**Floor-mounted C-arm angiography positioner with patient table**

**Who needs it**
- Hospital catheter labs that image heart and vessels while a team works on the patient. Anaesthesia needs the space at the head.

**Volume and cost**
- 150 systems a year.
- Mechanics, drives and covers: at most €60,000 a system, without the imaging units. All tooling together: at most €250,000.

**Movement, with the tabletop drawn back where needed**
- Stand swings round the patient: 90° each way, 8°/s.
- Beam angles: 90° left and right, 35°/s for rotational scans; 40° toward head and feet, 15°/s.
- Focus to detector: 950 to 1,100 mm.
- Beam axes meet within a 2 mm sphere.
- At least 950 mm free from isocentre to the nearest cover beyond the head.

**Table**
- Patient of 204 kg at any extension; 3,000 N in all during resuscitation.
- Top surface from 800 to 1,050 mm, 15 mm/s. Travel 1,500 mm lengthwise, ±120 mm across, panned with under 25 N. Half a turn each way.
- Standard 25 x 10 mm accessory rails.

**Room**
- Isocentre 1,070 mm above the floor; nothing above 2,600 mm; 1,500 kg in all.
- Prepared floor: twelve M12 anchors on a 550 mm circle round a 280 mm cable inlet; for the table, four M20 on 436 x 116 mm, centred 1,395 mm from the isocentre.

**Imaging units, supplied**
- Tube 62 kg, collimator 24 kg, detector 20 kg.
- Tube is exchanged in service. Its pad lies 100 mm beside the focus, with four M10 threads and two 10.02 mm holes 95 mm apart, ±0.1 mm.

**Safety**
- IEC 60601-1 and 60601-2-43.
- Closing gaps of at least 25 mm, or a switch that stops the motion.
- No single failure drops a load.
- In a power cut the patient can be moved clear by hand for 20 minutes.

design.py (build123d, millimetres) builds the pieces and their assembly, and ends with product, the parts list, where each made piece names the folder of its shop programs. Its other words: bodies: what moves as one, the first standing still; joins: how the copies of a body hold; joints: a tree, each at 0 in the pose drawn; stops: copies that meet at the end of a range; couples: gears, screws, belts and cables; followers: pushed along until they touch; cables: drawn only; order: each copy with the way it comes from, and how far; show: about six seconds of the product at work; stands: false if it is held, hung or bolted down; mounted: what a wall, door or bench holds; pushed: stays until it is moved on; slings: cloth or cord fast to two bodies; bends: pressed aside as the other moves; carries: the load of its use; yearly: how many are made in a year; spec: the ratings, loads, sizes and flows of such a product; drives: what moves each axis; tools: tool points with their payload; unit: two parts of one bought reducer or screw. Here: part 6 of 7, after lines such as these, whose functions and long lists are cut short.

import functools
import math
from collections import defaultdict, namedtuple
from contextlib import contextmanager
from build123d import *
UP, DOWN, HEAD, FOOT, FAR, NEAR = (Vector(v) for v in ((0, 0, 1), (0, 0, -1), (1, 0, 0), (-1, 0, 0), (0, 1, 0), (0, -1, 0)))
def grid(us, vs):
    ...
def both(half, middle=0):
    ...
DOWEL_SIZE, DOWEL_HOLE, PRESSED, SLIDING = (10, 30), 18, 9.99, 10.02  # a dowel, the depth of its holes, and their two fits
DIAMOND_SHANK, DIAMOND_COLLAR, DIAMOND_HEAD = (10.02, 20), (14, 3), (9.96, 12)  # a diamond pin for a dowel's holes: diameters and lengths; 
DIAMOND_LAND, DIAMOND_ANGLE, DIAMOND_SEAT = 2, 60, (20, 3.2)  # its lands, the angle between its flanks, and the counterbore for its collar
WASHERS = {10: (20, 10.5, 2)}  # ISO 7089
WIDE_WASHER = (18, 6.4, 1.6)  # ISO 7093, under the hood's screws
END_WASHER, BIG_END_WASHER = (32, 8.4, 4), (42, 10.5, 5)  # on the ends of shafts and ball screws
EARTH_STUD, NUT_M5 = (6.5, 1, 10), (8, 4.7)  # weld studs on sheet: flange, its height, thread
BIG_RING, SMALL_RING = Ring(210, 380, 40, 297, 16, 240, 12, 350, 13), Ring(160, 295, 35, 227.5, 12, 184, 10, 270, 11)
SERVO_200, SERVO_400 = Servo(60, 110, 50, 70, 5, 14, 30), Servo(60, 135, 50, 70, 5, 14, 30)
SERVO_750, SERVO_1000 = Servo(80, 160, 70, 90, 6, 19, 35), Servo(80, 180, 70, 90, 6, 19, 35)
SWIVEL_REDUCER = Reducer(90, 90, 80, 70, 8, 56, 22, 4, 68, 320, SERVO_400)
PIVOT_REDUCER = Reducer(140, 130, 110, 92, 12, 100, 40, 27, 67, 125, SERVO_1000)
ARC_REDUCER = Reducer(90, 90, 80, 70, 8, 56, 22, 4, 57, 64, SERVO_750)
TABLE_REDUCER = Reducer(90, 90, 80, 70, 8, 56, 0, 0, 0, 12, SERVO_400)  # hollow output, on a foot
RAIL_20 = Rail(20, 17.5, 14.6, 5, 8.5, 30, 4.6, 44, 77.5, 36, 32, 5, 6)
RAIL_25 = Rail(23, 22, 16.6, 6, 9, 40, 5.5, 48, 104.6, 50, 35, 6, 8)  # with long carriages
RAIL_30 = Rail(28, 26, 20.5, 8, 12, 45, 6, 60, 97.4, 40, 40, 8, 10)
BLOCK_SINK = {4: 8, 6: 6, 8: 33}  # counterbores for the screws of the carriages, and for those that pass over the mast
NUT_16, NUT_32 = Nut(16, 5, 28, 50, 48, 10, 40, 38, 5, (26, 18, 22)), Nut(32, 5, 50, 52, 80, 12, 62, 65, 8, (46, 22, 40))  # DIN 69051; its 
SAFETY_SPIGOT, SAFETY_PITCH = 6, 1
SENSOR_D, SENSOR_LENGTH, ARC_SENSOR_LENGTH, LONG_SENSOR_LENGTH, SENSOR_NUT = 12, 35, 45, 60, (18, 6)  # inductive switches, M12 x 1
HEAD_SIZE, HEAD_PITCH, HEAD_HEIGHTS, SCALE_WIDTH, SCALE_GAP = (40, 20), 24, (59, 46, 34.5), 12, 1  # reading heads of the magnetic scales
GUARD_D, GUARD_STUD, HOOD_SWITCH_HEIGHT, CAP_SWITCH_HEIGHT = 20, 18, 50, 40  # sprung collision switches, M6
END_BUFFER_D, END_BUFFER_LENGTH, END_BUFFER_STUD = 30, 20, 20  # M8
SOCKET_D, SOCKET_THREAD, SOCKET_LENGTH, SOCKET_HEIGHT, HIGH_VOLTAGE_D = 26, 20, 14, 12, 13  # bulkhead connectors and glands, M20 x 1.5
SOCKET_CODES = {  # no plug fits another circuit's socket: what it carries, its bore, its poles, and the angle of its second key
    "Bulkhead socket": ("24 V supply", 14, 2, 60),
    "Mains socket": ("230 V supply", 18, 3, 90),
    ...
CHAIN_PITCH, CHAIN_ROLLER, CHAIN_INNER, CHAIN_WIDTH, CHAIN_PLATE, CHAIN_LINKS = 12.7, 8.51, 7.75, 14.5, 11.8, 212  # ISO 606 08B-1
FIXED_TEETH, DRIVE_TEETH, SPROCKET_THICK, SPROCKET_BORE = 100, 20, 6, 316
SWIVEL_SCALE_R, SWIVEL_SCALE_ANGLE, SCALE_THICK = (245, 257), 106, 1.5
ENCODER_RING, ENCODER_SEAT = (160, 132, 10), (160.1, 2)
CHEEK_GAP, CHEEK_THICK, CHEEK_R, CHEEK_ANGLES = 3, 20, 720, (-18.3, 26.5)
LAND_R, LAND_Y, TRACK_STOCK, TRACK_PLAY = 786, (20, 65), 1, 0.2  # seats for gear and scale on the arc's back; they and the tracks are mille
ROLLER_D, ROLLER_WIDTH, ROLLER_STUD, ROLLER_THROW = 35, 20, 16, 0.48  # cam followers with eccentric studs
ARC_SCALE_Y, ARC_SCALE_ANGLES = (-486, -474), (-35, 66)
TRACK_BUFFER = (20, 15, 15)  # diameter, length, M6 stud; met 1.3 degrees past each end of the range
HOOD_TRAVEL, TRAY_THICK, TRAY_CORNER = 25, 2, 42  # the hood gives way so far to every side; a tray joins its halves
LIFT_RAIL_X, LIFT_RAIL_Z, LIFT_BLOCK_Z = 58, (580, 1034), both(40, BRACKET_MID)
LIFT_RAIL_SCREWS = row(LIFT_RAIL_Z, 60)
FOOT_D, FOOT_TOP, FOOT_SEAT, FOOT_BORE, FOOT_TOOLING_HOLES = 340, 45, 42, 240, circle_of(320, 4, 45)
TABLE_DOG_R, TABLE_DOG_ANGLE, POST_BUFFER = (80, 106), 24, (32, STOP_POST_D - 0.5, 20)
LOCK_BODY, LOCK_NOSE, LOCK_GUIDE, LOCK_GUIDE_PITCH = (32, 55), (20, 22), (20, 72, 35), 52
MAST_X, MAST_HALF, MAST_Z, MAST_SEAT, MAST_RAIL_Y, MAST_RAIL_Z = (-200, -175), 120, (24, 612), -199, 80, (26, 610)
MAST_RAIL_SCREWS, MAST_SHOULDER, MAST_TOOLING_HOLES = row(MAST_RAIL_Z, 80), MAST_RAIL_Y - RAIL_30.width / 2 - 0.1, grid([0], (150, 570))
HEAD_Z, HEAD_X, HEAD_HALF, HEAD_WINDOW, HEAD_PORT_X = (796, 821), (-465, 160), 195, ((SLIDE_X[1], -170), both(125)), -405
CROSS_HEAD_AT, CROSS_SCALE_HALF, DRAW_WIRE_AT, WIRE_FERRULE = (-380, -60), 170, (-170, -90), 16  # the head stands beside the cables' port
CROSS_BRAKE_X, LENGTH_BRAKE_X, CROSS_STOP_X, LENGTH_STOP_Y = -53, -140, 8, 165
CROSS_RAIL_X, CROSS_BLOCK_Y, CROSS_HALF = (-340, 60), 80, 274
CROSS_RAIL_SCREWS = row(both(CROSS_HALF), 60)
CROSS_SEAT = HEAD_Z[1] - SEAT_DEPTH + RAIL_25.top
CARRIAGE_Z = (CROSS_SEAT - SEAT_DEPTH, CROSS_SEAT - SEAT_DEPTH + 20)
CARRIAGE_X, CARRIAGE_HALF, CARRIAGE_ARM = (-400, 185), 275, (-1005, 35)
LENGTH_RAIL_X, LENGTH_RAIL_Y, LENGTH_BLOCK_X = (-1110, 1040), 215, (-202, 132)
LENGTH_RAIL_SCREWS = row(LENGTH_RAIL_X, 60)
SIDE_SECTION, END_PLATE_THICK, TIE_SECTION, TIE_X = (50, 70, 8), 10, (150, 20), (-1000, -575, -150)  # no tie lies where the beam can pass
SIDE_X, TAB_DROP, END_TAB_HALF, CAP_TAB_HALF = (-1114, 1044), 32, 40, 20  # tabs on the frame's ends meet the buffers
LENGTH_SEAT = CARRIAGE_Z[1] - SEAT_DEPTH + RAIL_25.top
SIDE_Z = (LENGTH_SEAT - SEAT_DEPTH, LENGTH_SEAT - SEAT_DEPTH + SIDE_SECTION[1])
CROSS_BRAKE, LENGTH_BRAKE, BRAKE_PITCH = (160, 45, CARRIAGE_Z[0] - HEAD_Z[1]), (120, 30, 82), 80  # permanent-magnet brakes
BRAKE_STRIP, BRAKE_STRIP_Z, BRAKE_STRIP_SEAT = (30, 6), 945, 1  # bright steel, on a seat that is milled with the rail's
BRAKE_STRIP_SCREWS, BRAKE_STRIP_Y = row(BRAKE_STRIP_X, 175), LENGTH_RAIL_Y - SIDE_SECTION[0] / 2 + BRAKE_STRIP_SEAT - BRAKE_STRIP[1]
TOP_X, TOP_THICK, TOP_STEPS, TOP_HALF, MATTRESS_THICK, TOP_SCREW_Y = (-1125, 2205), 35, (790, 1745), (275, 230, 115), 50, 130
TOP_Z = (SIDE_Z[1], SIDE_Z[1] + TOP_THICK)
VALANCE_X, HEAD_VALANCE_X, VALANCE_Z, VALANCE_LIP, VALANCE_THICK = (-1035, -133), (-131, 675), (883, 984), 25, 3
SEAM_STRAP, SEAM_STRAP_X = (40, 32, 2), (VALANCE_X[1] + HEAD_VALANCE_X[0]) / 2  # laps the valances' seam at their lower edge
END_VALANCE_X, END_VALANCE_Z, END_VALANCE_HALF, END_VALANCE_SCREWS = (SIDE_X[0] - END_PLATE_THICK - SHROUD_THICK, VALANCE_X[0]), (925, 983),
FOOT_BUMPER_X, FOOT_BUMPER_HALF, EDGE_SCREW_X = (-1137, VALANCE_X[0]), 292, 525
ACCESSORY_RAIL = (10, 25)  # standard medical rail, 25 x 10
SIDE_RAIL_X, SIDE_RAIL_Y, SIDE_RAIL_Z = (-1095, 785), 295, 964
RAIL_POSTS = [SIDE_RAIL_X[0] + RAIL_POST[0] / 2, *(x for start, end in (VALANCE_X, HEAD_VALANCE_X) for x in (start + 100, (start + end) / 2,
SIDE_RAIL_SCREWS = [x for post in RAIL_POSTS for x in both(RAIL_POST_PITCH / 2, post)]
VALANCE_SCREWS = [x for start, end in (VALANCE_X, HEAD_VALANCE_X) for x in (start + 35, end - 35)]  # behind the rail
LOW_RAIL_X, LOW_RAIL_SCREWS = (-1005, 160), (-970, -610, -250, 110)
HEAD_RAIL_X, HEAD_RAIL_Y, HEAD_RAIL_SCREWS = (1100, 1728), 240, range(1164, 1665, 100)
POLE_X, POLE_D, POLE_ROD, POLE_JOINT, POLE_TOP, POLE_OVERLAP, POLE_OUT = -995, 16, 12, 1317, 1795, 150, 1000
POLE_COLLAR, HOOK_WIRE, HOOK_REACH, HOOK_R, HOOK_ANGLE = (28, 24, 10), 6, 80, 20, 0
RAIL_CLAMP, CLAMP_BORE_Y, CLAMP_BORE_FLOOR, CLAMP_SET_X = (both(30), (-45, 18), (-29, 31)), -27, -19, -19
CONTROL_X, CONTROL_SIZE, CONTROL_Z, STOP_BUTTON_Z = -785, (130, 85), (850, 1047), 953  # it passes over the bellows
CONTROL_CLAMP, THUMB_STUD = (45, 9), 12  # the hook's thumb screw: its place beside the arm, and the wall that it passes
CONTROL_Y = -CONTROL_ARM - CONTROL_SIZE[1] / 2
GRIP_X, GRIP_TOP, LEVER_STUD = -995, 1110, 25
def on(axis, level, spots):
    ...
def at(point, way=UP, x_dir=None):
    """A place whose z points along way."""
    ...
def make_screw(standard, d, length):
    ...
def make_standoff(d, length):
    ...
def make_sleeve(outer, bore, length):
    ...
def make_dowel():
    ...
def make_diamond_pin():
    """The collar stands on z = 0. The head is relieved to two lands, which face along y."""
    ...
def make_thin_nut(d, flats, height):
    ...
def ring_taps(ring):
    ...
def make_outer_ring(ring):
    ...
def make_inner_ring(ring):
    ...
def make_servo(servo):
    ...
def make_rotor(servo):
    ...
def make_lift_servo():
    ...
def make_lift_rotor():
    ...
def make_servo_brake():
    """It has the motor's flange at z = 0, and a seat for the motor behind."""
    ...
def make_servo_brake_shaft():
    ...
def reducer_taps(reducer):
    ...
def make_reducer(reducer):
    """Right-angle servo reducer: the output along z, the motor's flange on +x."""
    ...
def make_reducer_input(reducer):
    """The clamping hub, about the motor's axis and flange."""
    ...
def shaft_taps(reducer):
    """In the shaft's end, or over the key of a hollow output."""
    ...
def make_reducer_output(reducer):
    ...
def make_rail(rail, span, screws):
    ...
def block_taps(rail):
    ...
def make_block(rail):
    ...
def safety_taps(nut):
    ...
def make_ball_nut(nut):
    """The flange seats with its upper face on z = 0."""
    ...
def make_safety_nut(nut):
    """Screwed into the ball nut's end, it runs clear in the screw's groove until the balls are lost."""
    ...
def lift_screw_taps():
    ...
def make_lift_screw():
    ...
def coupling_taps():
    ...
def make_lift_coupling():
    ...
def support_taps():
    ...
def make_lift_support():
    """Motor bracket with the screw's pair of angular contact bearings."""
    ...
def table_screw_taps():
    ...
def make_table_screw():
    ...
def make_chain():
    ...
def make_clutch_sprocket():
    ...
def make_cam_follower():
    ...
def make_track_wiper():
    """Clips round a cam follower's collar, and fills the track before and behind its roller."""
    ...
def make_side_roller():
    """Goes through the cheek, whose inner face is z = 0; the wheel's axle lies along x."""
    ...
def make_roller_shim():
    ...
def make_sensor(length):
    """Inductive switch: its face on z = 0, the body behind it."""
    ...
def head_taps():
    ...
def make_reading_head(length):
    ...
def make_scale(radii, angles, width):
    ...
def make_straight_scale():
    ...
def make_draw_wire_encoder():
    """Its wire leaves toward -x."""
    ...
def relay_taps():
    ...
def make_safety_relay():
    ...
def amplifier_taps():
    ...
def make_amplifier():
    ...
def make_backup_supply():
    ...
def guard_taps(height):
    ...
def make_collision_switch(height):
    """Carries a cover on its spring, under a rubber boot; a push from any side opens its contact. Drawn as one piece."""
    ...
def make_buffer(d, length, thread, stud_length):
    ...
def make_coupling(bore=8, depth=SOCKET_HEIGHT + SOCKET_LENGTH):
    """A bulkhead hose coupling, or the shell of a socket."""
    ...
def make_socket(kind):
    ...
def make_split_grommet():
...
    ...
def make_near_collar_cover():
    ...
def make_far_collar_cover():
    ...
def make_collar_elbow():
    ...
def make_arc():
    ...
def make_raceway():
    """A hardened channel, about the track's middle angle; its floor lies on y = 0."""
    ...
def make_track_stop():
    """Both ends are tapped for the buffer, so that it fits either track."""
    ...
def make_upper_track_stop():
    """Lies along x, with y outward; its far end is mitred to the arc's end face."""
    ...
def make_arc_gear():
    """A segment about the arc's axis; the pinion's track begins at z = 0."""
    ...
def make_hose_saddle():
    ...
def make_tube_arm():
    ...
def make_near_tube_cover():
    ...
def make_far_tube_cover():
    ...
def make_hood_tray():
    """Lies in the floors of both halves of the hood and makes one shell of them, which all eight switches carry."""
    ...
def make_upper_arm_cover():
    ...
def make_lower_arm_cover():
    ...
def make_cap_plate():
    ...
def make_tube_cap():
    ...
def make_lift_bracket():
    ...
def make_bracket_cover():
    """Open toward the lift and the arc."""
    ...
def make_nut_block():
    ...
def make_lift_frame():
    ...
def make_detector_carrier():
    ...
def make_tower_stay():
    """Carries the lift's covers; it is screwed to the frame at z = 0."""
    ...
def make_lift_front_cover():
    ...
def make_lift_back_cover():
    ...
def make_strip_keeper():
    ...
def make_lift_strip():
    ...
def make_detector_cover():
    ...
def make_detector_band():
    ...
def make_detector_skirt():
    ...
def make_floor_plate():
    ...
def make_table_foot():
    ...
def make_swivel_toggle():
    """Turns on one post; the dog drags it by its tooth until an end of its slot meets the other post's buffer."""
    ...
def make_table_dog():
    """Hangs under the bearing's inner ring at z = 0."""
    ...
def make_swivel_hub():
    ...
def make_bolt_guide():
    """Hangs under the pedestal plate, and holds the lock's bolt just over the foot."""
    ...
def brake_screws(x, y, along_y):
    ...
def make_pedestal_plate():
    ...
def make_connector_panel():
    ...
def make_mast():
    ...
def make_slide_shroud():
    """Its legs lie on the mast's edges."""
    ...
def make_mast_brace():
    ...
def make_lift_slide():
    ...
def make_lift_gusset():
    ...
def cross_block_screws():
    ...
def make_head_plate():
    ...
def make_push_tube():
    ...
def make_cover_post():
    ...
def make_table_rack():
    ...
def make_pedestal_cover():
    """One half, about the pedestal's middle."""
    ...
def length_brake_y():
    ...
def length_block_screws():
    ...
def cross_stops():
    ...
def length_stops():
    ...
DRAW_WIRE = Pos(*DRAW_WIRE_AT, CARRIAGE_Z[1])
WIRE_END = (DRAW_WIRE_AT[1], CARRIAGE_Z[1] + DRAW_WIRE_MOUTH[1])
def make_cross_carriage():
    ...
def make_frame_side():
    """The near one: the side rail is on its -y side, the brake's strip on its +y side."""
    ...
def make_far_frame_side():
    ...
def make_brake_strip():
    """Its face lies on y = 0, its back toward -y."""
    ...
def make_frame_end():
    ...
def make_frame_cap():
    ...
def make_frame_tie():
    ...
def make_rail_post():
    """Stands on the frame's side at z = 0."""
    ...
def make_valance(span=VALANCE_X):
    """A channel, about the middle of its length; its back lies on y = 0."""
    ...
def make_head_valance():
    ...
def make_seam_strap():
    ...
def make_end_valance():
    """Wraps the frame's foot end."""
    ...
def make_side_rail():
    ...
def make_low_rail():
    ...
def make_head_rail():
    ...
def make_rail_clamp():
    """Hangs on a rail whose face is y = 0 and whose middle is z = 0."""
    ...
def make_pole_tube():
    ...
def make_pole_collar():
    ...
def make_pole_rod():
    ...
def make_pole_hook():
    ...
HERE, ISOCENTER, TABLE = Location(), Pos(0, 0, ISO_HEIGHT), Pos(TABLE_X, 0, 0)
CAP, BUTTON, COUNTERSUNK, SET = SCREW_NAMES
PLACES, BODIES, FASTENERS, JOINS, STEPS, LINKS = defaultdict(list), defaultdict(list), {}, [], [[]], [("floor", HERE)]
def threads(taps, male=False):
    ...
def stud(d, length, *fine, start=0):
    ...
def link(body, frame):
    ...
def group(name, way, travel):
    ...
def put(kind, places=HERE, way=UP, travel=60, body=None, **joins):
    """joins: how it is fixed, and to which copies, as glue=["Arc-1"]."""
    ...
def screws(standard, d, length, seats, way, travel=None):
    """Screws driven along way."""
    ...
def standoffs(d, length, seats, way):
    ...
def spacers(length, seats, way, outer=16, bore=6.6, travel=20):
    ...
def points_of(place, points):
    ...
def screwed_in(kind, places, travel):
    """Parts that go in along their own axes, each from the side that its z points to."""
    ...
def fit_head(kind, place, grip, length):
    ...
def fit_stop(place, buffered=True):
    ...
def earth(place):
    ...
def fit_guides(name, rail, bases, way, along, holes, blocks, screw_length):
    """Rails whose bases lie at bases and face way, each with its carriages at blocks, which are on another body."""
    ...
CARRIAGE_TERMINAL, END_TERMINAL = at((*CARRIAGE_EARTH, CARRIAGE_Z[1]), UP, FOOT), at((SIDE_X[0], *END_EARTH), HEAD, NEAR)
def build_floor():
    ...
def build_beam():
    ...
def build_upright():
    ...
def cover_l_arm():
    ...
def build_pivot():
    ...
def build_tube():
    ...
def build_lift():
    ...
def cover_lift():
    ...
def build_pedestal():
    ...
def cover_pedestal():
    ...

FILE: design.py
def build_top():
    rail_face = SIDE_RAIL_Y + ACCESSORY_RAIL[0]
    tubes = put("Frame side", Pos(0, -LENGTH_RAIL_Y, 0)) + put("Far frame side", Pos(0, LENGTH_RAIL_Y, 0))
    put("Frame tie", [Pos(x, 0, SIDE_Z[1]) for x in TIE_X], weld=tubes)
    put("Frame end", Pos(SIDE_X[0] - END_PLATE_THICK / 2, 0, 0), FOOT, weld=tubes)
    for tube, turn in zip(tubes, (180, 0)):
        put("Frame cap", Pos(SIDE_X[1] + END_PLATE_THICK / 2, 0, 0) * Rot(0, 0, turn), HEAD, weld=[tube])
    for way, turn in ((NEAR, 0), (FAR, 180)):
        put("Brake strip", Pos(0, way.Y * BRAKE_STRIP_Y, BRAKE_STRIP_Z) * Rot(turn, 0, 0), -way, 30)
        screws(COUNTERSUNK, 5, 12, on("y", way.Y * BRAKE_STRIP_Y, grid(BRAKE_STRIP_SCREWS, [BRAKE_STRIP_Z])), way)
    earth(END_TERMINAL)
    standoffs(5, WIRE_FERRULE, on("x", SIDE_X[0], [WIRE_END]), HEAD)  # takes the draw wire's threaded end
    put("End valance", way=FOOT, travel=110)
    screws(BUTTON, 5, 12, on("x", END_VALANCE_X[0], END_VALANCE_SCREWS), HEAD)
    put("Foot bumper", way=FOOT, travel=110, glue=put("Tabletop"))
    screws(CAP, 10, 40, on("z", SIDE_Z[1] - TIE_SECTION[1], grid(TIE_X, both(TOP_SCREW_Y))), UP)
    fit_guides("Length", RAIL_25, [(0, y, LENGTH_SEAT) for y in both(LENGTH_RAIL_Y)], DOWN, HEAD, LENGTH_RAIL_SCREWS, ("cross", LENGTH_BLOCK_X), 20)
    with link("cross", TABLE):
        with group("cross carriage", DOWN, 100):
            put("Cross scale", Pos(*CROSS_HEAD_AT, CARRIAGE_Z[0]), DOWN, glue=put("Cross carriage"))
            fit_head("Draw-wire encoder", DRAW_WIRE, CARRIAGE_Z[1] - CARRIAGE_Z[0] - BLOCK_SINK[4], 20)
            earth(CARRIAGE_TERMINAL)
            put("Length brake", [Pos(LENGTH_BRAKE_X, y, CARRIAGE_Z[1]) * Rot(0, 0, turn) for y, turn in zip(both(length_brake_y()), (180, 0))])
            screws(CAP, 6, 25, on("z", CARRIAGE_Z[0] + BLOCK_SINK[6], [p for y in both(length_brake_y()) for p in brake_screws(LENGTH_BRAKE_X, y, False)]), UP)
            for place in length_stops() + cross_stops():
                fit_stop(place)
        screws(CAP, 6, 20, on("z", CARRIAGE_Z[0] + BLOCK_SINK[6], length_block_screws()), UP)
        fit_guides("Cross", RAIL_25, [(x, 0, CROSS_SEAT) for x in CROSS_RAIL_X], DOWN, FAR, CROSS_RAIL_SCREWS, ("table lift", both(CROSS_BLOCK_Y)), 25)
    for way, turn in ((NEAR, 0), (FAR, 180)):
        seats = lambda y, xs=SIDE_RAIL_SCREWS, z=SIDE_RAIL_Z: on("y", way.Y * y, grid(xs, [z]))
        side, valance = LENGTH_RAIL_Y + SIDE_SECTION[0] / 2, TOP_HALF[0] - VALANCE_THICK
        standoffs(5, round(valance - VALANCE_THICK - side), seats(side, VALANCE_SCREWS), way)
        for kind, span in (("Valance", VALANCE_X), ("Head valance", HEAD_VALANCE_X)):
            last = put(kind, Pos(sum(span) / 2, way.Y * valance, 0) * Rot(0, 0, turn), way)
        put("Seam strap", Pos(SEAM_STRAP_X, way.Y * valance, 0) * Rot(0, 0, turn), way, glue=last)
        screws(BUTTON, 5, 12, seats(valance, VALANCE_SCREWS), -way)
        put("Rail post", [at(p, way) for p in seats(side, RAIL_POSTS)], way)
        put("Side rail", Pos(0, way.Y * SIDE_RAIL_Y, SIDE_RAIL_Z) * Rot(turn, 0, 0), way)
        screws(COUNTERSUNK, 8, 80, seats(rail_face), -way)
        screws(BUTTON, 6, 8, seats(TOP_HALF[0], [EDGE_SCREW_X], sum(TOP_Z) / 2), -way)
        for kind, body, xs, z, start, back, length in (("Head rail", "top", HEAD_RAIL_SCREWS, sum(TOP_Z) / 2, TOP_HALF[1], HEAD_RAIL_Y, 35), ("Low rail", "cross", LOW_RAIL_SCREWS, sum(CARRIAGE_Z) / 2, CARRIAGE_HALF, SIDE_RAIL_Y, 50)):
            with link(body, TABLE):
                spacers(back - start, seats(start, xs, z), way)
                put(kind, Pos(0, way.Y * back, z) * Rot(turn, 0, 0), way)
                screws(COUNTERSUNK, 6, length, seats(back + ACCESSORY_RAIL[0], xs, z), -way)


def build_pole():
    tube = put("Pole tube")
    put("Pole collar", Pos(0, 0, POLE_JOINT), weld=tube)
    with link("pole rod", LINKS[-1][1]), group("pole rod", UP, 170):
        rod = put("Pole rod")
        put("Pole hook", Pos(0, 0, POLE_TOP + HOOK_WIRE / 2) * Rot(0, 0, HOOK_ANGLE), weld=rod)
    put("Thumb screw", at((0, -POLE_ROD / 2 - THUMB_STUD, POLE_JOINT + (POLE_COLLAR[1] - POLE_COLLAR[2]) / 2), NEAR), NEAR, 15)


def fit_accessories():
    put("Mattress", rests=["Tabletop-1"])
    rail_face = SIDE_RAIL_Y + ACCESSORY_RAIL[0]
    for x, way, turn in ((POLE_X, NEAR, 0), (GRIP_X, FAR, 180)):
        place = Pos(x, way.Y * rail_face, SIDE_RAIL_Z) * Rot(0, 0, turn)
        put("Rail clamp", place)
        screws(SET, 8, -RAIL_CLAMP[1][0], points_of(place, [(CLAMP_SET_X, RAIL_CLAMP[1][0], 0)]), -way)
        bore = Pos(x, way.Y * (rail_face - CLAMP_BORE_Y), 0)
        if way == NEAR:
            with link("pole", TABLE * bore):
                build_pole()
        else:
            put("Panning grip", bore * Pos(0, 0, SIDE_RAIL_Z + CLAMP_BORE_FLOOR))
        screwed_in("Clamping lever", [place * at((POLE_D / 2 + LEVER_STUD, CLAMP_BORE_Y, 8), HEAD, DOWN)], 30)
    place = Pos(CONTROL_X, -rail_face, SIDE_RAIL_Z)
    put("Control unit", place)
    screwed_in("Thumb screw", [place * at((CONTROL_CLAMP[0], -THUMB_STUD, 0), NEAR)], 15)
    put("Stop button", place * at((CONTROL_SIZE[0] / 2, CONTROL_Y, STOP_BUTTON_Z - SIDE_RAIL_Z), HEAD), HEAD)


build_floor()
with link("L-arm", HERE):
    build_beam()
    build_upright()
    cover_l_arm()
with link("pivot", ISOCENTER):
    build_pivot()
with link("arc", ISOCENTER):
    build_tube()
with link("lift", ISOCENTER):
    build_lift()
    cover_lift()
with link("pedestal", TABLE):
    build_pedestal()
with link("top", TABLE):
    with group("floating top", UP, 100):
        build_top()
    with link("table lift", TABLE):
        screws(CAP, 6, 25, on("z", HEAD_Z[0] + BLOCK_SINK[6], cross_block_screws()), UP, 290)
    with link("pedestal", TABLE):
        cover_pedestal()
    fit_accessories()


def placed(kind, piece):
    return [place * piece for place in PLACES[kind]]


if __name__ == "__main__":
    assembly = Compound(children=[
        *placed("Baseplate", make_baseplate()),  # Baseplate
        *placed("Stop post", make_stop_post()),  # Stop post
        *placed("Inlet plate", make_inlet_plate()),  # Inlet plate
        *placed("Swivel scale", make_scale(SWIVEL_SCALE_R, both(SWIVEL_SCALE_ANGLE), SCALE_THICK)),  # Swivel scale
        *placed("Floor bearing outer ring", make_outer_ring(BIG_RING)),  # Floor bearing outer ring
        *placed("Floor bearing inner ring", make_inner_ring(BIG_RING)),  # Floor bearing inner ring
        *placed("Fixed sprocket", make_fixed_sprocket()),  # Fixed sprocket
        *placed("Beam", make_beam()),  # Beam
        *placed("Dowel", make_dowel()),  # Dowel
        *placed("Diamond pin", make_diamond_pin()),  # Diamond pin
        *placed("Stop block", make_stop_block()),  # Stop block
        *placed("End buffer", make_buffer(END_BUFFER_D, END_BUFFER_LENGTH, 8, END_BUFFER_STUD)),  # End buffer
        *placed("Limit switch", make_sensor(SENSOR_LENGTH)),  # Limit switch
        *placed("Thin nut M12", make_thin_nut(SENSOR_D, *SENSOR_NUT)),  # Thin nut M12
        *placed("Sole lid", make_sole_lid()),  # Sole lid
        *placed("Swivel reading head", make_reading_head(HEAD_HEIGHTS[0])),  # Swivel reading head
        *placed("Swivel drive plate", make_swivel_drive_plate()),  # Swivel drive plate
        *placed("Swivel reducer", make_reducer(SWIVEL_REDUCER)),  # Swivel reducer
        *placed("Swivel reducer input", make_reducer_input(SWIVEL_REDUCER)),  # Swivel reducer input
        *placed("Swivel reducer output", make_reducer_output(SWIVEL_REDUCER)),  # Swivel reducer output
        *placed("Servo 400 W", make_servo(SERVO_400)),  # Servo 400 W
        *placed("Servo 400 W rotor", make_rotor(SERVO_400)),  # Servo 400 W rotor
        *placed("Clutch sprocket", make_clutch_sprocket()),  # Clutch sprocket
        *placed("Shaft end washer", make_sleeve(*END_WASHER)),  # Shaft end washer
        *placed("Chain", make_chain()),  # Chain
        *placed("Washer M10", make_sleeve(*WASHERS[10])),  # Washer M10
        *placed("Cable bar", make_cable_bar()),  # Cable bar
        *placed("Gland plate", make_gland_plate()),  # Gland plate
        *placed("Split grommet", make_split_grommet()),  # Split grommet
        *placed("Bulkhead socket", make_socket("Bulkhead socket")),  # Bulkhead socket
        *placed("Mains socket", make_socket("Mains socket")),  # Mains socket
        *placed("Grip socket", make_socket("Grip socket")),  # Grip socket
        *placed("Bus socket", make_socket("Bus socket")),  # Bus socket
        *placed("Stop loop socket", make_socket("Stop loop socket")),  # Stop loop socket
        *placed("Anode socket", make_socket("Anode socket")),  # Anode socket
        *placed("Control socket", make_socket("Control socket")),  # Control socket
        *placed("Gantry socket", make_socket("Gantry socket")),  # Gantry socket
        *placed("Detector socket", make_socket("Detector socket")),  # Detector socket
        *placed("Thin nut M20", make_thin_nut(SOCKET_THREAD, 30, 10)),  # Thin nut M20
        *placed("Coolant coupling", make_coupling()),  # Coolant coupling
        *placed("Earth terminal", make_earth_terminal()),  # Earth terminal
        *placed("Deck liner", make_deck_liner()),  # Deck liner
        *placed("Tread plate", make_tread_plate()),  # Tread plate
        *placed("Upright", make_upright()),  # Upright
        *placed("Turntable bearing outer ring", make_outer_ring(SMALL_RING)),  # Turntable bearing outer ring
        *placed("Turntable bearing inner ring", make_inner_ring(SMALL_RING)),  # Turntable bearing inner ring
        *placed("Pivot gear", make_pivot_gear()),  # Pivot gear
        *placed("Encoder ring", make_sleeve(*ENCODER_RING)),  # Encoder ring
        *placed("Pivot dog", make_pivot_dog()),  # Pivot dog
        *placed("Pivot drive plate", make_pivot_drive_plate()),  # Pivot drive plate
        *placed("Pivot reducer", make_reducer(PIVOT_REDUCER)),  # Pivot reducer
        *placed("Pivot reducer input", make_reducer_input(PIVOT_REDUCER)),  # Pivot reducer input
        *placed("Pivot reducer output", make_reducer_output(PIVOT_REDUCER)),  # Pivot reducer output
        *placed("Pivot brake", make_servo_brake()),  # Pivot brake
        *placed("Pivot brake shaft", make_servo_brake_shaft()),  # Pivot brake shaft
        *placed("Servo 1 kW", make_servo(SERVO_1000)),  # Servo 1 kW
        *placed("Servo 1 kW rotor", make_rotor(SERVO_1000)),  # Servo 1 kW rotor
        *placed("Pivot pinion", make_pivot_pinion()),  # Pivot pinion
        *placed("Large end washer", make_sleeve(*BIG_END_WASHER)),  # Large end washer
        *placed("Sensor plate", make_sensor_plate()),  # Sensor plate
        *placed("Reading head", make_reading_head(HEAD_HEIGHTS[1])),  # Reading head
        *placed("Amplifier rack", make_amplifier_rack()),  # Amplifier rack
        *placed("Servo amplifier", make_amplifier()),  # Servo amplifier
        *placed("IO board", make_io_board()),  # IO board
        *placed("Heel plate", make_heel_plate()),  # Heel plate
        *placed("Rear cover", make_rear_cover()),  # Rear cover
        *placed("Plinth cover", make_plinth_cover()),  # Plinth cover
        *placed("Beam cover", make_beam_cover()),  # Beam cover
        *placed("Offset arm", make_offset_arm()),  # Offset arm
        *placed("Pivot sleeve", make_pivot_sleeve()),  # Pivot sleeve
        *placed("Pivot cover", make_pivot_cover()),  # Pivot cover
        *placed("Pivot end cover", make_pivot_end_cover()),  # Pivot end cover
        *placed("Far cheek", make_far_cheek()),  # Far cheek
        *placed("Track wiper", make_track_wiper()),  # Track wiper
        *placed("Cam follower", make_cam_follower()),  # Cam follower
        *placed("Thin nut M16", make_thin_nut(ROLLER_STUD, 24, 8)),  # Thin nut M16
        *placed("Side roller", make_side_roller()),  # Side roller
        *placed("Roller shim", make_roller_shim()),  # Roller shim
        *placed("Collar tie", make_collar_tie()),  # Collar tie
        *placed("Arc reducer", make_reducer(ARC_REDUCER)),  # Arc reducer
        *placed("Arc reducer input", make_reducer_input(ARC_REDUCER)),  # Arc reducer input
        *placed("Arc reducer output", make_reducer_output(ARC_REDUCER)),  # Arc reducer output
        *placed("Servo 750 W", make_servo(SERVO_750)),  # Servo 750 W
        *placed("Servo 750 W rotor", make_rotor(SERVO_750)),  # Servo 750 W rotor
        *placed("Arc pinion", make_arc_pinion()),  # Arc pinion
        *placed("Arc", make_arc()),  # Arc
        *placed("Raceway", make_raceway()),  # Raceway
        *placed("Track stop", make_track_stop()),  # Track stop
        *placed("Upper track stop", make_upper_track_stop()),  # Upper track stop
        *placed("Track buffer", make_buffer(*TRACK_BUFFER[:2], 6, TRACK_BUFFER[2])),  # Track buffer
        *placed("Arc scale", make_scale((LAND_R, LAND_R + SCALE_THICK), ARC_SCALE_ANGLES, SCALE_WIDTH)),  # Arc scale
        *placed("Arc gear", make_arc_gear()),  # Arc gear
        *placed("Near cheek", make_near_cheek()),  # Near cheek
        *placed("Arc limit switch", make_sensor(ARC_SENSOR_LENGTH)),  # Arc limit switch
        *placed("Cable bush", make_cable_bush()),  # Cable bush
        *placed("Upper arm lid", make_upper_arm_lid()),  # Upper arm lid
        *placed("Lower arm lid", make_lower_arm_lid()),  # Lower arm lid
        *placed("Far collar cover", make_far_collar_cover()),  # Far collar cover
        *placed("Near collar cover", make_near_collar_cover()),  # Near collar cover
        *placed("Finger edge", make_finger_edge()),  # Finger edge
        *placed("Collar elbow", make_collar_elbow()),  # Collar elbow
        *placed("X-ray tube", make_x_ray_tube()),  # X-ray tube
        *placed("Collimator", make_collimator()),  # Collimator
        *placed("Tube arm", make_tube_arm()),  # Tube arm
        *placed("Hood switch", make_collision_switch(HOOD_SWITCH_HEIGHT)),  # Hood switch
        *placed("Hood tray", make_hood_tray()),  # Hood tray
        *placed("Wide washer", make_sleeve(*WIDE_WASHER)),  # Wide washer
        *placed("Near tube cover", make_near_tube_cover()),  # Near tube cover
        *placed("Far tube cover", make_far_tube_cover()),  # Far tube cover
        *placed("Cap plate", make_cap_plate()),  # Cap plate
        *placed("Cap seal", make_cap_seal()),  # Cap seal
        *placed("Cap switch", make_collision_switch(CAP_SWITCH_HEIGHT)),  # Cap switch
        *placed("Tube cap", make_tube_cap()),  # Tube cap
        *placed("Lower arm cover", make_lower_arm_cover()),  # Lower arm cover
        *placed("Upper arm cover", make_upper_arm_cover()),  # Upper arm cover
        *placed("Arch trim", make_arch_trim()),  # Arch trim
        *placed("Hose saddle", make_hose_saddle()),  # Hose saddle
        *placed("Hose swivel", make_hose_swivel()),  # Hose swivel
        *placed("Hose elbow", make_hose_elbow()),  # Hose elbow
        *placed("Lift frame", make_lift_frame()),  # Lift frame
        *placed("Lift rail", make_rail(RAIL_20, LIFT_RAIL_Z, LIFT_RAIL_SCREWS)),  # Lift rail
        *placed("Lift block", make_block(RAIL_20)),  # Lift block
        *placed("Nut block", make_nut_block()),  # Nut block
        *placed("Lift ball nut", make_ball_nut(NUT_16)),  # Lift ball nut
        *placed("Lift safety nut", make_safety_nut(NUT_16)),  # Lift safety nut
        *placed("Lift screw", make_lift_screw()),  # Lift screw
        *placed("Lift screw support", make_lift_support()),  # Lift screw support
        *placed("Lift coupling", make_lift_coupling()),  # Lift coupling
        *placed("Lift servo", make_lift_servo()),  # Lift servo
        *placed("Lift servo rotor", make_lift_rotor()),  # Lift servo rotor
        *placed("Lift bracket", make_lift_bracket()),  # Lift bracket
        *placed("Detector carrier", make_detector_carrier()),  # Detector carrier
        *placed("Detector", make_detector()),  # Detector
        *placed("Scatter grid", make_scatter_grid()),  # Scatter grid
        *placed("Detector band", make_detector_band()),  # Detector band
        *placed("Detector skirt", make_detector_skirt()),  # Detector skirt
        *placed("Detector bumper", make_detector_bumper()),  # Detector bumper
        *placed("Bumper face", make_bumper_face()),  # Bumper face
        *placed("Tower stay", make_tower_stay()),  # Tower stay
        *placed("Lift strip", make_lift_strip()),  # Lift strip
        *placed("Lift back cover", make_lift_back_cover()),  # Lift back cover
        *placed("Strip keeper", make_strip_keeper()),  # Strip keeper
        *placed("Sealing lip", make_sealing_lip()),  # Sealing lip
        *placed("Lift front cover", make_lift_front_cover()),  # Lift front cover
        *placed("Key plug", make_key_plug()),  # Key plug
        *placed("Detector cover", make_detector_cover()),  # Detector cover
        *placed("Bracket cover", make_bracket_cover()),  # Bracket cover
        *placed("Bracket pad", make_bracket_pad()),  # Bracket pad
        *placed("Floor plate", make_floor_plate()),  # Floor plate
        *placed("Table foot", make_table_foot()),  # Table foot
        *placed("Lock bush", make_lock_bush()),  # Lock bush
        *placed("Table scale", make_sleeve(FOOT_D + 2 * SCALE_THICK, FOOT_D + 0.05, SCALE_WIDTH)),  # Table scale
        *placed("Post buffer", make_sleeve(*POST_BUFFER)),  # Post buffer
        *placed("Swivel toggle", make_swivel_toggle()),  # Swivel toggle
        *placed("Shaft collar", make_shaft_collar()),  # Shaft collar
        *placed("Table dog", make_table_dog()),  # Table dog
        *placed("Swivel hub", make_swivel_hub()),  # Swivel hub
        *placed("Pedestal plate", make_pedestal_plate()),  # Pedestal plate
        *placed("Mast", make_mast()),  # Mast
        *placed("Mast brace", make_mast_brace()),  # Mast brace
        *placed("Bolt guide", make_bolt_guide()),  # Bolt guide
        *placed("Swivel lock", make_swivel_lock()),  # Swivel lock
        *placed("Lock bolt", make_lock_bolt()),  # Lock bolt
        *placed("Mast rail", make_rail(RAIL_30, MAST_RAIL_Z, MAST_RAIL_SCREWS)),  # Mast rail
        *placed("Mast block", make_block(RAIL_30)),  # Mast block
        *placed("Long limit switch", make_sensor(LONG_SENSOR_LENGTH)),  # Long limit switch
        *placed("Slide shroud", make_slide_shroud()),  # Slide shroud
        *placed("Table reducer", make_reducer(TABLE_REDUCER)),  # Table reducer
        *placed("Table reducer input", make_reducer_input(TABLE_REDUCER)),  # Table reducer input
        *placed("Table reducer output", make_reducer_output(TABLE_REDUCER)),  # Table reducer output
        *placed("Cover post", make_cover_post()),  # Cover post
        *placed("Table rack", make_table_rack()),  # Table rack
        *placed("Safety relay", make_safety_relay()),  # Safety relay
        *placed("Backup supply", make_backup_supply()),  # Backup supply
        *placed("Cord grip", make_cord_grip()),  # Cord grip
        *placed("Connector panel", make_connector_panel()),  # Connector panel
        *placed("Earth stud", make_earth_stud()),  # Earth stud
        *placed("Nut M5", make_thin_nut(5, *NUT_M5)),  # Nut M5
        *placed("Head plate", make_head_plate()),  # Head plate
        *placed("Lift slide", make_lift_slide()),  # Lift slide
        *placed("Lift gusset", make_lift_gusset()),  # Lift gusset
        *placed("Push tube", make_push_tube()),  # Push tube
        *placed("Table ball nut", make_ball_nut(NUT_32)),  # Table ball nut
        *placed("Table safety nut", make_safety_nut(NUT_32)),  # Table safety nut
        *placed("Table screw", make_table_screw()),  # Table screw
        *placed("Cross brake", make_brake(CROSS_BRAKE)),  # Cross brake
        *placed("Cross reading head", make_reading_head(HEAD_HEIGHTS[2])),  # Cross reading head
        *placed("Bellows", make_bellows()),  # Bellows
        *placed("Frame side", make_frame_side()),  # Frame side
        *placed("Far frame side", make_far_frame_side()),  # Far frame side
        *placed("Brake strip", make_brake_strip()),  # Brake strip
        *placed("Frame tie", make_frame_tie()),  # Frame tie
        *placed("Frame end", make_frame_end()),  # Frame end
        *placed("Frame cap", make_frame_cap()),  # Frame cap
        *placed("End valance", make_end_valance()),  # End valance
        *placed("Tabletop", make_tabletop()),  # Tabletop
        *placed("Foot bumper", make_foot_bumper()),  # Foot bumper
        *placed("Length rail", make_rail(RAIL_25, LENGTH_RAIL_X, LENGTH_RAIL_SCREWS)),  # Length rail
        *placed("Length block", make_block(RAIL_25)),  # Length block
        *placed("Cross carriage", make_cross_carriage()),  # Cross carriage
        *placed("Cross scale", make_straight_scale()),  # Cross scale
        *placed("Draw-wire encoder", make_draw_wire_encoder()),  # Draw-wire encoder
        *placed("Length brake", make_length_brake()),  # Length brake
        *placed("Cross rail", make_rail(RAIL_25, both(CROSS_HALF), CROSS_RAIL_SCREWS)),  # Cross rail
        *placed("Cross block", make_block(RAIL_25)),  # Cross block
        *placed("Valance", make_valance()),  # Valance
        *placed("Head valance", make_head_valance()),  # Head valance
        *placed("Seam strap", make_seam_strap()),  # Seam strap
        *placed("Rail post", make_rail_post()),  # Rail post
        *placed("Side rail", make_side_rail()),  # Side rail
        *placed("Head rail", make_head_rail()),  # Head rail
        *placed("Low rail", make_low_rail()),  # Low rail
        *placed("Pedestal cover", make_pedestal_cover()),  # Pedestal cover
        *placed("Mattress", make_mattress()),  # Mattress
        *placed("Rail clamp", make_rail_clamp()),  # Rail clamp
        *placed("Pole tube", make_pole_tube()),  # Pole tube
        *placed("Pole collar", make_pole_collar()),  # Pole collar
        *placed("Pole rod", make_pole_rod()),  # Pole rod
        *placed("Pole hook", make_pole_hook()),  # Pole hook
        *placed("Thumb screw", make_thumb_screw()),  # Thumb screw
        *placed("Clamping lever", make_clamping_lever(LEVER_STUD)),  # Clamping lever
        *placed("Panning grip", make_panning_grip()),  # Panning grip

        *placed("Control unit", make_control_unit()),  # Control unit
        *placed("Stop button", make_stop_button()),  # Stop button
        *placed("Button screw M3x8", make_screw(BUTTON, 3, 8)),  # Button screw M3x8
        *placed("Button screw M4x12", make_screw(BUTTON, 4, 12)),  # Button screw M4x12
        *placed("Button screw M4x20", make_screw(BUTTON, 4, 20)),  # Button screw M4x20
        *placed("Button screw M5x8", make_screw(BUTTON, 5, 8)),  # Button screw M5x8
        *placed("Button screw M5x12", make_screw(BUTTON, 5, 12)),  # Button screw M5x12
        *placed("Button screw M5x20", make_screw(BUTTON, 5, 20)),  # Button screw M5x20
        *placed("Button screw M5x40", make_screw(BUTTON, 5, 40)),  # Button screw M5x40
        *placed("Button screw M6x8", make_screw(BUTTON, 6, 8)),  # Button screw M6x8
        *placed("Button screw M6x12", make_screw(BUTTON, 6, 12)),  # Button screw M6x12
        *placed("Button screw M8x20", make_screw(BUTTON, 8, 20)),  # Button screw M8x20
        *placed("Button screw M10x25", make_screw(BUTTON, 10, 25)),  # Button screw M10x25
        *placed("Cap screw M4x10", make_screw(CAP, 4, 10)),  # Cap screw M4x10
        *placed("Cap screw M4x12", make_screw(CAP, 4, 12)),  # Cap screw M4x12
        *placed("Cap screw M4x16", make_screw(CAP, 4, 16)),  # Cap screw M4x16
        *placed("Cap screw M4x20", make_screw(CAP, 4, 20)),  # Cap screw M4x20
        *placed("Cap screw M4x30", make_screw(CAP, 4, 30)),  # Cap screw M4x30
        *placed("Cap screw M4x35", make_screw(CAP, 4, 35)),  # Cap screw M4x35
        *placed("Cap screw M5x8", make_screw(CAP, 5, 8)),  # Cap screw M5x8
        *placed("Cap screw M5x12", make_screw(CAP, 5, 12)),  # Cap screw M5x12
        *placed("Cap screw M5x16", make_screw(CAP, 5, 16)),  # Cap screw M5x16
        *placed("Cap screw M5x20", make_screw(CAP, 5, 20)),  # Cap screw M5x20
        *placed("Cap screw M5x30", make_screw(CAP, 5, 30)),  # Cap screw M5x30
        *placed("Cap screw M6x16", make_screw(CAP, 6, 16)),  # Cap screw M6x16
        *placed("Cap screw M6x20", make_screw(CAP, 6, 20)),  # Cap screw M6x20
        *placed("Cap screw M6x25", make_screw(CAP, 6, 25)),  # Cap screw M6x25
        *placed("Cap screw M6x30", make_screw(CAP, 6, 30)),  # Cap screw M6x30
        *placed("Cap screw M6x35", make_screw(CAP, 6, 35)),  # Cap screw M6x35
        *placed("Cap screw M6x90", make_screw(CAP, 6, 90)),  # Cap screw M6x90
        *placed("Cap screw M8x20", make_screw(CAP, 8, 20)),  # Cap screw M8x20
        *placed("Cap screw M8x25", make_screw(CAP, 8, 25)),  # Cap screw M8x25
        *placed("Cap screw M8x30", make_screw(CAP, 8, 30)),  # Cap screw M8x30
        *placed("Cap screw M8x35", make_screw(CAP, 8, 35)),  # Cap screw M8x35
        *placed("Cap screw M8x45", make_screw(CAP, 8, 45)),  # Cap screw M8x45
        *placed("Cap screw M10x25", make_screw(CAP, 10, 25)),  # Cap screw M10x25
        *placed("Cap screw M10x40", make_screw(CAP, 10, 40)),  # Cap screw M10x40
        *placed("Cap screw M10x45", make_screw(CAP, 10, 45)),  # Cap screw M10x45
        *placed("Cap screw M10x50", make_screw(CAP, 10, 50)),  # Cap screw M10x50
        *placed("Cap screw M10x80", make_screw(CAP, 10, 80)),  # Cap screw M10x80
        *placed("Cap screw M10x100", make_screw(CAP, 10, 100)),  # Cap screw M10x100
        *placed("Cap screw M12x30", make_screw(CAP, 12, 30)),  # Cap screw M12x30
        *placed("Cap screw M12x35", make_screw(CAP, 12, 35)),  # Cap screw M12x35
        *placed("Cap screw M12x50", make_screw(CAP, 12, 50)),  # Cap screw M12x50
        *placed("Cap screw M12x60", make_screw(CAP, 12, 60)),  # Cap screw M12x60
        *placed("Cap screw M16x70", make_screw(CAP, 16, 70)),  # Cap screw M16x70
        *placed("Countersunk screw M3x10", make_screw(COUNTERSUNK, 3, 10)),  # Countersunk screw M3x10
        *placed("Countersunk screw M4x16", make_screw(COUNTERSUNK, 4, 16)),  # Countersunk screw M4x16
        *placed("Countersunk screw M5x12", make_screw(COUNTERSUNK, 5, 12)),  # Countersunk screw M5x12
        *placed("Countersunk screw M5x35", make_screw(COUNTERSUNK, 5, 35)),  # Countersunk screw M5x35
        *placed("Countersunk screw M6x20", make_screw(COUNTERSUNK, 6, 20)),  # Countersunk screw M6x20
        *placed("Countersunk screw M6x35", make_screw(COUNTERSUNK, 6, 35)),  # Countersunk screw M6x35
        *placed("Countersunk screw M6x50", make_screw(COUNTERSUNK, 6, 50)),  # Countersunk screw M6x50
        *placed("Countersunk screw M8x45", make_screw(COUNTERSUNK, 8, 45)),  # Countersunk screw M8x45
        *placed("Countersunk screw M8x80", make_screw(COUNTERSUNK, 8, 80)),  # Countersunk screw M8x80
        *placed("Countersunk screw M10x30", make_screw(COUNTERSUNK, 10, 30)),  # Countersunk screw M10x30
        *placed("Set screw M5x8", make_screw(SET, 5, 8)),  # Set screw M5x8
        *placed("Set screw M5x10", make_screw(SET, 5, 10)),  # Set screw M5x10
        *placed("Set screw M6x6", make_screw(SET, 6, 6)),  # Set screw M6x6
        *placed("Set screw M8x45", make_screw(SET, 8, 45)),  # Set screw M8x45
        *placed("Standoff M3x10", make_standoff(3, 10)),  # Standoff M3x10
        *placed("Standoff M5x12", make_standoff(5, 12)),  # Standoff M5x12
        *placed("Standoff M5x16", make_standoff(5, 16)),  # Standoff M5x16
        *placed("Standoff M5x17", make_standoff(5, 17)),  # Standoff M5x17
        *placed("Standoff M5x26", make_standoff(5, 26)),  # Standoff M5x26
        *placed("Standoff M5x29", make_standoff(5, 29)),  # Standoff M5x29
        *placed("Standoff M5x48", make_standoff(5, 48)),  # Standoff M5x48
        *placed("Standoff M5x49", make_standoff(5, 49)),  # Standoff M5x49
        *placed("Standoff M5x55", make_standoff(5, 55)),  # Standoff M5x55
        *placed("Standoff M5x60", make_standoff(5, 60)),  # Standoff M5x60
        *placed("Standoff M5x70", make_standoff(5, 70)),  # Standoff M5x70
        *placed("Standoff M5x76", make_standoff(5, 76)),  # Standoff M5x76
        *placed("Standoff M5x95", make_standoff(5, 95)),  # Standoff M5x95
        *placed("Standoff M5x96", make_standoff(5, 96)),  # Standoff M5x96
        *placed("Standoff M5x101", make_standoff(5, 101)),  # Standoff M5x101
        *placed("Standoff M5x103", make_standoff(5, 103)),  # Standoff M5x103
        *placed("Standoff M5x148", make_standoff(5, 148)),  # Standoff M5x148
        *placed("Standoff M5x154", make_standoff(5, 154)),  # Standoff M5x154
        *placed("Standoff M6x24", make_standoff(6, 24)),  # Standoff M6x24
        *placed("Spacer 15x18", make_sleeve(15, 5.3, 18)),  # Spacer 15x18
        *placed("Spacer 16x10", make_sleeve(16, 6.6, 10)),  # Spacer 16x10
        *placed("Spacer 16x20", make_sleeve(16, 6.6, 20)),  # Spacer 16x20
    ])


# ==== The product

CREAM, DARK, GREY, ZINC, STAINLESS, ALUMINIUM = "#e4dfcf paint", "#23262c paint", "#b4b7bb paint", "zinc steel", "stainless steel", "aluminium"
MADE = {
    ("structural steel S355", "#b9b4a6 paint"): ["Baseplate"],
    ("structural steel S355", "#26342e paint"): ["Floor plate", "Table foot", "Pedestal plate", "Mast", "Mast brace"],
    ("structural steel S355", DARK): ["Lift slide", "Lift gusset", "Head plate", "Frame side", "Far frame side", "Frame end", "Frame cap", "Frame tie"],
    ("structural steel S355", CREAM): ["Cross carriage"],
    ("structural steel S355", ZINC): ["Swivel drive plate", "Pivot drive plate", "Near cheek", "Far cheek", "Push tube", "Stop block", "Bolt guide", "Pivot dog", "Table dog", "Swivel toggle"],
    ("mild steel S235", ZINC): ["Amplifier rack", "Tread plate", "Tower stay", "Cover post", "Table rack"],
    ("mild steel S235", "blackened steel"): ["Brake strip"],
    ("steel C45", "blackened steel"): ["Fixed sprocket", "Pivot gear", "Stop post", "Collar tie", "Swivel hub"],
    ("steel C45", "steel"): ["Arc gear"],
    ("alloy steel 42CrMo4", "steel"): ["Raceway"],
    ("alloy steel 42CrMo4", "blackened steel"): ["Pivot pinion", "Arc pinion"],
    ("ductile iron", CREAM): ["Upright"],
    ("ductile iron", GREY): ["Beam", "Offset arm"],
    ("aluminium A356", ALUMINIUM): ["Lift bracket"],
    ("aluminium 6063-T6", CREAM): ["Arc", "Valance", "Head valance"],
    ("aluminium 6061-T6", ALUMINIUM): ["Tube arm", "Nut block", "Lift frame", "Detector carrier", "Rail clamp"],
    ("aluminium 6061-T6", "black anodised aluminium"): ["Cap plate", "Upper track stop"],
    ("aluminium 6061-T6", CREAM): ["Track stop"],
    ("aluminium 6061-T6", "anodised aluminium"): ["Rail post"],
    ("aluminium 5052-H32", GREY): ["Lift strip"],
    ("aluminium 5052-H32", ALUMINIUM): ["Hood tray", "Strip keeper"],
    ("aluminium 5052-H32", DARK): ["Upper arm lid", "Lower arm lid"],
    ("galvanised steel DX51D", ZINC): ["Sensor plate", "Sole lid"],
    ("steel DC01", "#26342e paint"): ["Slide shroud"],
    ("acetal (POM)", "black plastic"): ["Deck liner", "Pivot sleeve"],
    ("steel DC01", CREAM): ["Pedestal cover", "Heel plate", "End valance"],
    ("steel DC01", "#b5a98f paint"): ["Connector panel"],
    ("stainless steel 304", STAINLESS): ["Inlet plate", "Gland plate", "Seam strap", "Side rail", "Low rail", "Head rail", "Pole tube", "Pole collar", "Pole rod", "Pole hook"],
    ("ABS V0", CREAM): ["Plinth cover", "Beam cover", "Rear cover", "Near tube cover", "Far tube cover", "Tube cap", "Lift front cover", "Lift back cover", "Detector cover", "Bracket cover", "Upper arm cover", "Lower arm cover"],
    ("ABS V0", DARK): ["Pivot cover", "Pivot end cover", "Near collar cover", "Far collar cover", "Detector band"],
    ("ABS V0", GREY): ["Detector skirt"],
    ("aluminium A356", CREAM): ["Collar elbow", "Hose saddle"],
    ("FR4", "green plastic"): ["IO board"],
}


def bought(name, grams, finish="steel", taps=(), studs=(), material="steel"):
    return {"bought": name, "grams": grams, "finish": finish, "material": material, **({"threads": [*threads(taps), *studs]} if taps or studs else {})}


def ring_pieces(kind, ring, kilonewtons, outer, inner):
    name = f"sealed crossed roller bearing with bolt holes {ring.bore} x {ring.outer} x {ring.width}, {kilonewtons} kN"
    return {kind + " outer ring": bought(name, outer), kind + " inner ring": bought(name, inner, taps=ring_taps(ring))}


def servo_pieces(kind, watts, torque, brake, grams, option=""):
    name = f"AC servo motor 230 V {watts} W, {torque} Nm at 3000 rpm, with absolute encoder and 24 V holding brake of {brake} Nm{option}"
    return {kind: bought(name, 0.75 * grams, "black paint"), kind + " rotor": bought(name, 0.25 * grams)}


def reducer_pieces(axis, reducer, rating, grams):
    name, kind = f"sealed right-angle planetary reducer, size {reducer.side}, {reducer.ratio}:1, {rating}", axis + " reducer"
    return {kind: bought(name, 0.82 * grams, "#59616b paint", reducer_taps(reducer)), kind + " input": bought(name, 0.02 * grams), kind + " output": bought(name, 0.16 * grams, taps=shaft_taps(reducer))}


def guide_pieces(axis, rail, size, span, per_mm, grams, carriage="standard"):
    name = f"profile rail and carriage {size}, {carriage}, {span[1] - span[0]} long"
    return {axis + " rail": bought(name, round(per_mm * (span[1] - span[0]))), axis + " block": bought(name, grams, taps=block_taps(rail))}


LIFT_SCREW_NAME, TABLE_SCREW_NAME = "ball screw and nut 16 x 5, with safety nut, 13.5 kN", "ball screw and nut 32 x 5, with safety nut, 18.8 kN"
HEAD_NAME, SWITCH_NAME, BRAKE_NAME = "absolute magnetic reading head 24 V, SSI and CAN", "inductive limit switch M12 x 1, 24 V, 4 mm on all metals, complementary outputs", "permanent-magnet brake with floating pole shoe, released by 24 V 12 W"
LOCK_NAME, SWIVEL_NAME = "solenoid locking bolt 12 x 12 stroke with tapered tip and pull knob, M20 x 1.5, sprung out, drawn by 24 V 12 W", "swivel elbow for a cable hose of 118, with brass inserts"
SERVO_BRAKE_NAME = "spring-applied safety brake for a servo flange of 80, 6 Nm, keyed shaft and hub 19, released by 24 V 15 W"
GUARD_NAME = "sprung collision switch 24 V, normally closed, opens at 20 N from any side, M6 stud and thread"
INLET_STUD = stud(SOCKET_THREAD, SOCKET_LENGTH, 1.5)
BOUGHT = {
    **ring_pieces("Floor bearing", BIG_RING, 281, 11900, 9400),
    **ring_pieces("Turntable bearing", SMALL_RING, 173, 6500, 4900),
    **servo_pieces("Lift servo", 200, 0.64, 2, 1400, ", rear shaft end for a hexagon key"),
    **servo_pieces("Servo 400 W", 400, 1.27, 2, 1800),
    **servo_pieces("Servo 750 W", 750, 2.39, 2.5, 3100),
    **servo_pieces("Servo 1 kW", 1000, 3.18, 6, 3800),
    "Pivot brake": bought(SERVO_BRAKE_NAME, 1900, "black paint"),
    "Pivot brake shaft": bought(SERVO_BRAKE_NAME, 450),
    **reducer_pieces("Swivel", SWIVEL_REDUCER, "110 Nm", 6000),
    **reducer_pieces("Pivot", PIVOT_REDUCER, "600 Nm, splined shaft 8 x 36 x 40", 21000),
    **reducer_pieces("Arc", ARC_REDUCER, "110 Nm", 5500),
    **reducer_pieces("Table", TABLE_REDUCER, "hollow shaft with thrust bearing for 15 kN", 6000),
    **guide_pieces("Lift", RAIL_20, 20, LIFT_RAIL_Z, 2.21, 300),
    **guide_pieces("Mast", RAIL_30, 30, MAST_RAIL_Z, 4.47, 880),
    **guide_pieces("Cross", RAIL_25, 25, both(CROSS_HALF), 3.21, 690, "long type"),
    **guide_pieces("Length", RAIL_25, 25, LENGTH_RAIL_X, 3.21, 690, "long type"),
    "Lift screw": bought(LIFT_SCREW_NAME, 600, taps=lift_screw_taps()),
    "Lift ball nut": bought(LIFT_SCREW_NAME, 220, taps=safety_taps(NUT_16)),
    "Lift safety nut": bought(LIFT_SCREW_NAME, 50, "bronze", studs=stud(NUT_16.safety[2], SAFETY_SPIGOT, SAFETY_PITCH, start=SAFETY_SPIGOT), material="bronze"),
    "Table screw": bought(TABLE_SCREW_NAME, 2400, taps=table_screw_taps()),
    "Table ball nut": bought(TABLE_SCREW_NAME, 720, taps=safety_taps(NUT_32)),
    "Table safety nut": bought(TABLE_SCREW_NAME, 160, "bronze", studs=stud(NUT_32.safety[2], SAFETY_SPIGOT, SAFETY_PITCH, start=SAFETY_SPIGOT), material="bronze"),
    "Lift screw support": bought("motor bracket with fixed bearing pair and lock nut for a 12 mm journal, 60 mm flange", 900, "blackened steel", support_taps()),
    "Lift coupling": bought("set-screw shaft coupling 10 / 14, 38 long", 60, ALUMINIUM, coupling_taps(), material="aluminium"),
    "Chain": bought(f"roller chain 08B-1, {CHAIN_LINKS} links", 1890, "blackened steel"),
    "Clutch sprocket": bought(f"friction torque limiter with sprocket 08B-1, {DRIVE_TEETH} teeth, set to 90 Nm", 1100),
    "Bellows": bought("pleated lift-table bellows 690 x 450 of coated fabric", 900, "#bdb3a0 plastic", material="fabric"),
    "Thin nut M20": {"bought": "ISO4035 M20x1.5", "finish": ZINC},
    "Cam follower": bought("cam follower 35 with eccentric stud M16 x 1.5", 170, studs=stud(ROLLER_STUD, 15, 1.5, start=-CHEEK_THICK + 4)),
    "Track wiper": bought("clip-on track wiper for a cam follower 35", 14, "black plastic", material="PA6"),
    "Thin nut M16": {"bought": "ISO4035 M16x1.5", "finish": ZINC},
    "Side roller": bought("side guide roller 18 x 10 in a steel body of 30 with a two-hole flange", 300),
    "Roller shim": bought("laminated shim 36 x 60 x 1 for the side guide roller, peels in layers of 0.025", 10, STAINLESS, material="stainless steel"),
    "Track buffer": bought("polyurethane end buffer 20 x 15, M6 stud", 12, "black rubber", studs=stud(6, TRACK_BUFFER[2]), material="rubber"),
    "Dowel": {"bought": "ISO2338 10x30"},
    "Diamond pin": bought(f"diamond locating pin with collar, hardened and ground, shank {DOWEL_SIZE[0]} p6 x {DIAMOND_SHANK[1]}, head {DIAMOND_HEAD[0]} h6 x {DIAMOND_HEAD[1]} with lands of {DIAMOND_LAND}", 20),
    "Limit switch": bought(SWITCH_NAME + ", 35 long", 20, "nickel", studs=stud(SENSOR_D, SENSOR_LENGTH, 1), material="brass"),
    "Arc limit switch": bought(SWITCH_NAME + ", 45 long", 24, "nickel", studs=stud(SENSOR_D, ARC_SENSOR_LENGTH, 1), material="brass"),
    "Thin nut M12": {"bought": "ISO4035 M12x1", "finish": ZINC},
    "Long limit switch": bought(SWITCH_NAME + ", 60 long", 30, "nickel", studs=stud(SENSOR_D, LONG_SENSOR_LENGTH, 1), material="brass"),
    "Hood switch": bought(f"{GUARD_NAME}, {HOOD_SWITCH_HEIGHT} high, {HOOD_TRAVEL} overtravel", 50, "black rubber", guard_taps(HOOD_SWITCH_HEIGHT), stud(6, GUARD_STUD)),
    "Cap switch": bought(f"{GUARD_NAME}, {CAP_SWITCH_HEIGHT} high, 12 overtravel", 40, "black rubber", guard_taps(CAP_SWITCH_HEIGHT), stud(6, GUARD_STUD)),
    "Key plug": bought("blanking plug for a hole of 12, silicone", 1, "#e4dfcf rubber", material="silicone"),
    "Sealing lip": bought("self-adhesive sealing lip 51 x 2, silicone", 22, "#b4b7bb rubber", material="silicone"),
    "Arch trim": bought("self-adhesive lip seal 33 x 8 with a folding lip, soft silicone", 150, "#e4dfcf rubber", material="silicone"),
    "Cap seal": bought("self-adhesive sealing strip 3 x 14, soft closed-cell foam", 6, "black rubber", material="foam"),
    "Wide washer": bought("washer ISO 7093 M6", 3, STAINLESS, material="stainless steel"),
    "Shaft end washer": bought("shaft end washer 32 x 8.4 x 4", 24),
    "Large end washer": bought("shaft end washer 42 x 10.5 x 5", 51),
    "Swivel reading head": bought(HEAD_NAME + ", 59 high", 90, ALUMINIUM, head_taps(), material="aluminium"),
    "Reading head": bought(HEAD_NAME + ", 46 high", 75, ALUMINIUM, head_taps(), material="aluminium"),
    "Cross reading head": bought(HEAD_NAME + ", 34.5 high", 55, ALUMINIUM, head_taps(), material="aluminium"),
    "Draw-wire encoder": bought("absolute draw-wire position sensor 24 V, CAN, 2000 of travel", 350, ALUMINIUM, head_taps(), material="aluminium"),
    "Swivel scale": bought("absolute magnetic scale segment, self-adhesive", 70, "black plastic"),
    "Arc scale": bought("absolute magnetic scale tape 12 x 1.5, self-adhesive", 110, "black plastic"),
    "Table scale": bought("absolute magnetic scale ring 340 x 12", 90, "black plastic"),
    "Cross scale": bought("absolute magnetic scale strip 12 x 1.5 x 340, self-adhesive", 30, "black plastic"),
    "Encoder ring": bought("absolute magnetic encoder ring 132 x 160 x 10", 450, "blackened steel"),
    "Servo amplifier": bought("servo amplifier 230 V, 6 A, 18 A peak, with field bus, brake output and safe torque off", 1000, "#3a3f46 plastic", amplifier_taps(), material="aluminium"),
    "Backup supply": bought("uninterruptible 24 V 5 A buffer module with charger and sealed battery of 1.3 Ah", 1700, "#3a3f46 plastic", amplifier_taps(), material="ABS"),
    "Safety relay": bought("two-channel emergency stop relay 24 V with four forced contacts of 6 A", 200, "#e3c21c plastic", relay_taps(), material="PA6"),
    **{kind: bought(f"coded bulkhead socket M20 x 1.5, insert {bore}, {poles} poles, keys at 0 and {code} degrees, for the {circuit}", 45, "nickel", studs=INLET_STUD, material="brass")
       for kind, (circuit, bore, poles, code) in SOCKET_CODES.items()},
    "Split grommet": bought("split slide-in cable grommet with strain relief for a cable of 13", 20, "black rubber", material="rubber"),
    "Coolant coupling": bought("self-sealing bulkhead hose coupling M20 x 1.5", 55, "nickel", studs=INLET_STUD, material="brass"),
    "Cable bar": bought("cable clamp bar 200 x 20 x 22 with rubber inserts, split, for eleven cables", 110, "black plastic", material="PA6"),
    "Cable bush": bought("split cable clamp grommet for a hole of 76", 45, "black rubber", material="rubber"),
    "Cord grip": bought("screw-on cord grip for three cables", 25, "black plastic", material="PA6"),
    "Earth terminal": bought("ring terminal M5 for 4 mm2, with toothed washer", 3, "tin", material="copper"),
    "Earth stud": bought("weld stud ISO 13918 PT M5 x 10", 2, "copper", studs=threads([([(0, 0, EARTH_STUD[1])], UP, 5, EARTH_STUD[2])], True)),
    "Nut M5": {"bought": "ISO4032 M5", "finish": ZINC},
    "Hose swivel": bought(SWIVEL_NAME, 190, "#e4dfcf plastic", cuff_taps(), material="PA6"),
    "Hose elbow": bought(SWIVEL_NAME, 400, "#e4dfcf plastic", material="PA6"),
    "End buffer": bought("polyurethane end buffer 30 x 20, M8 stud", 30, "black rubber", studs=stud(8, END_BUFFER_STUD), material="rubber"),
    "Post buffer": bought("polyurethane bush 19.5 x 32 x 20, for a 20 pin", 12, "black rubber", material="rubber"),
    "Lock bush": bought("hardened taper index bush 16 x 25 for a bolt of 12", 25),
    "Shaft collar": bought("shaft collar DIN 705 A20", 53, ZINC, shaft_collar_taps()),
    "Swivel lock": bought(LOCK_NAME, 300, ZINC, studs=stud(*LOCK_NOSE, 1.5)),
    "Lock bolt": bought(LOCK_NAME, 120),
    "Cross brake": bought(BRAKE_NAME + ", 160 x 45 x 37", 2100, ZINC, brake_taps()),
    "Length brake": bought(BRAKE_NAME + ", 120 x 33 x 82", 2200, ZINC, brake_taps()),
    "X-ray tube": bought("rotating-anode X-ray tube assembly 125 kV 100 kW, lead-lined, with oil-to-water heat exchanger", 62000, GREY, tube_taps(), material="aluminium"),
    "Collimator": bought("motorised angiography collimator 24 V with copper filters", 24000, GREY, collimator_taps(), material="aluminium"),
    "Detector": bought("flat-panel X-ray detector 31 x 31 cm, 24 V", 20000, GREY, detector_taps(), material="aluminium"),
    "Scatter grid": bought("focused anti-scatter grid 13:1, carbon-fibre covers", 1500, "#1d1e21 plastic", material="carbon fibre"),
    "Detector bumper": bought("contact bumper with switching strip, 24 V", 900, "#24272b rubber", material="foam"),
    "Bumper face": bought("radiolucent carbon-fibre face plate 408 x 408 x 2", 450, "#1d1e21 plastic", material="carbon fibre"),
    "Finger edge": bought("self-adhesive switching edge 24 V, normally closed, 25 high, 15 overtravel, 50 long", 25, "#24272b rubber", material="rubber"),
    "Bracket pad": bought("contact bumper pad with switching mat, 24 V", 500, "#4a4d52 rubber", material="foam"),
    "Tabletop": bought("radiolucent carbon-fibre sandwich tabletop 3330 long, for 204 kg", 36000, "#17191d plastic", top_taps(), material="carbon fibre"),
    "Mattress": bought("radiolucent foam mattress with welded cover, 50 thick", 6000, "#7d807c plastic", material="foam"),
    "Foot bumper": bought("self-adhesive rubber edge bumper 35 high, for the tabletop's foot end", 450, "#2b2d30 rubber", material="rubber"),
    "Control unit": bought("tableside joystick control unit 24 V with rail hook and threaded steel inserts", 1400, "#d8d4c8 plastic", control_taps(), material="ABS"),
    "Stop button": bought("emergency stop button M16 x 1, two channels", 30, "red plastic", studs=stud(16, 28, 1), material="PA6"),
    "Panning grip": bought("table panning grip with brake release button, 24 V", 220, "#5b544b plastic", material="ABS"),
    "Clamping lever": bought("clamping lever M8 x 25", 70, "black plastic", studs=stud(8, LEVER_STUD)),
    "Thumb screw": bought("knurled thumb screw M5 x 12", 14, STAINLESS, studs=stud(5, THUMB_STUD)),
}


# ==== Cables


def via(body, frame, *points):
    return [(body, (frame * Pos(p)).position) for p in points]
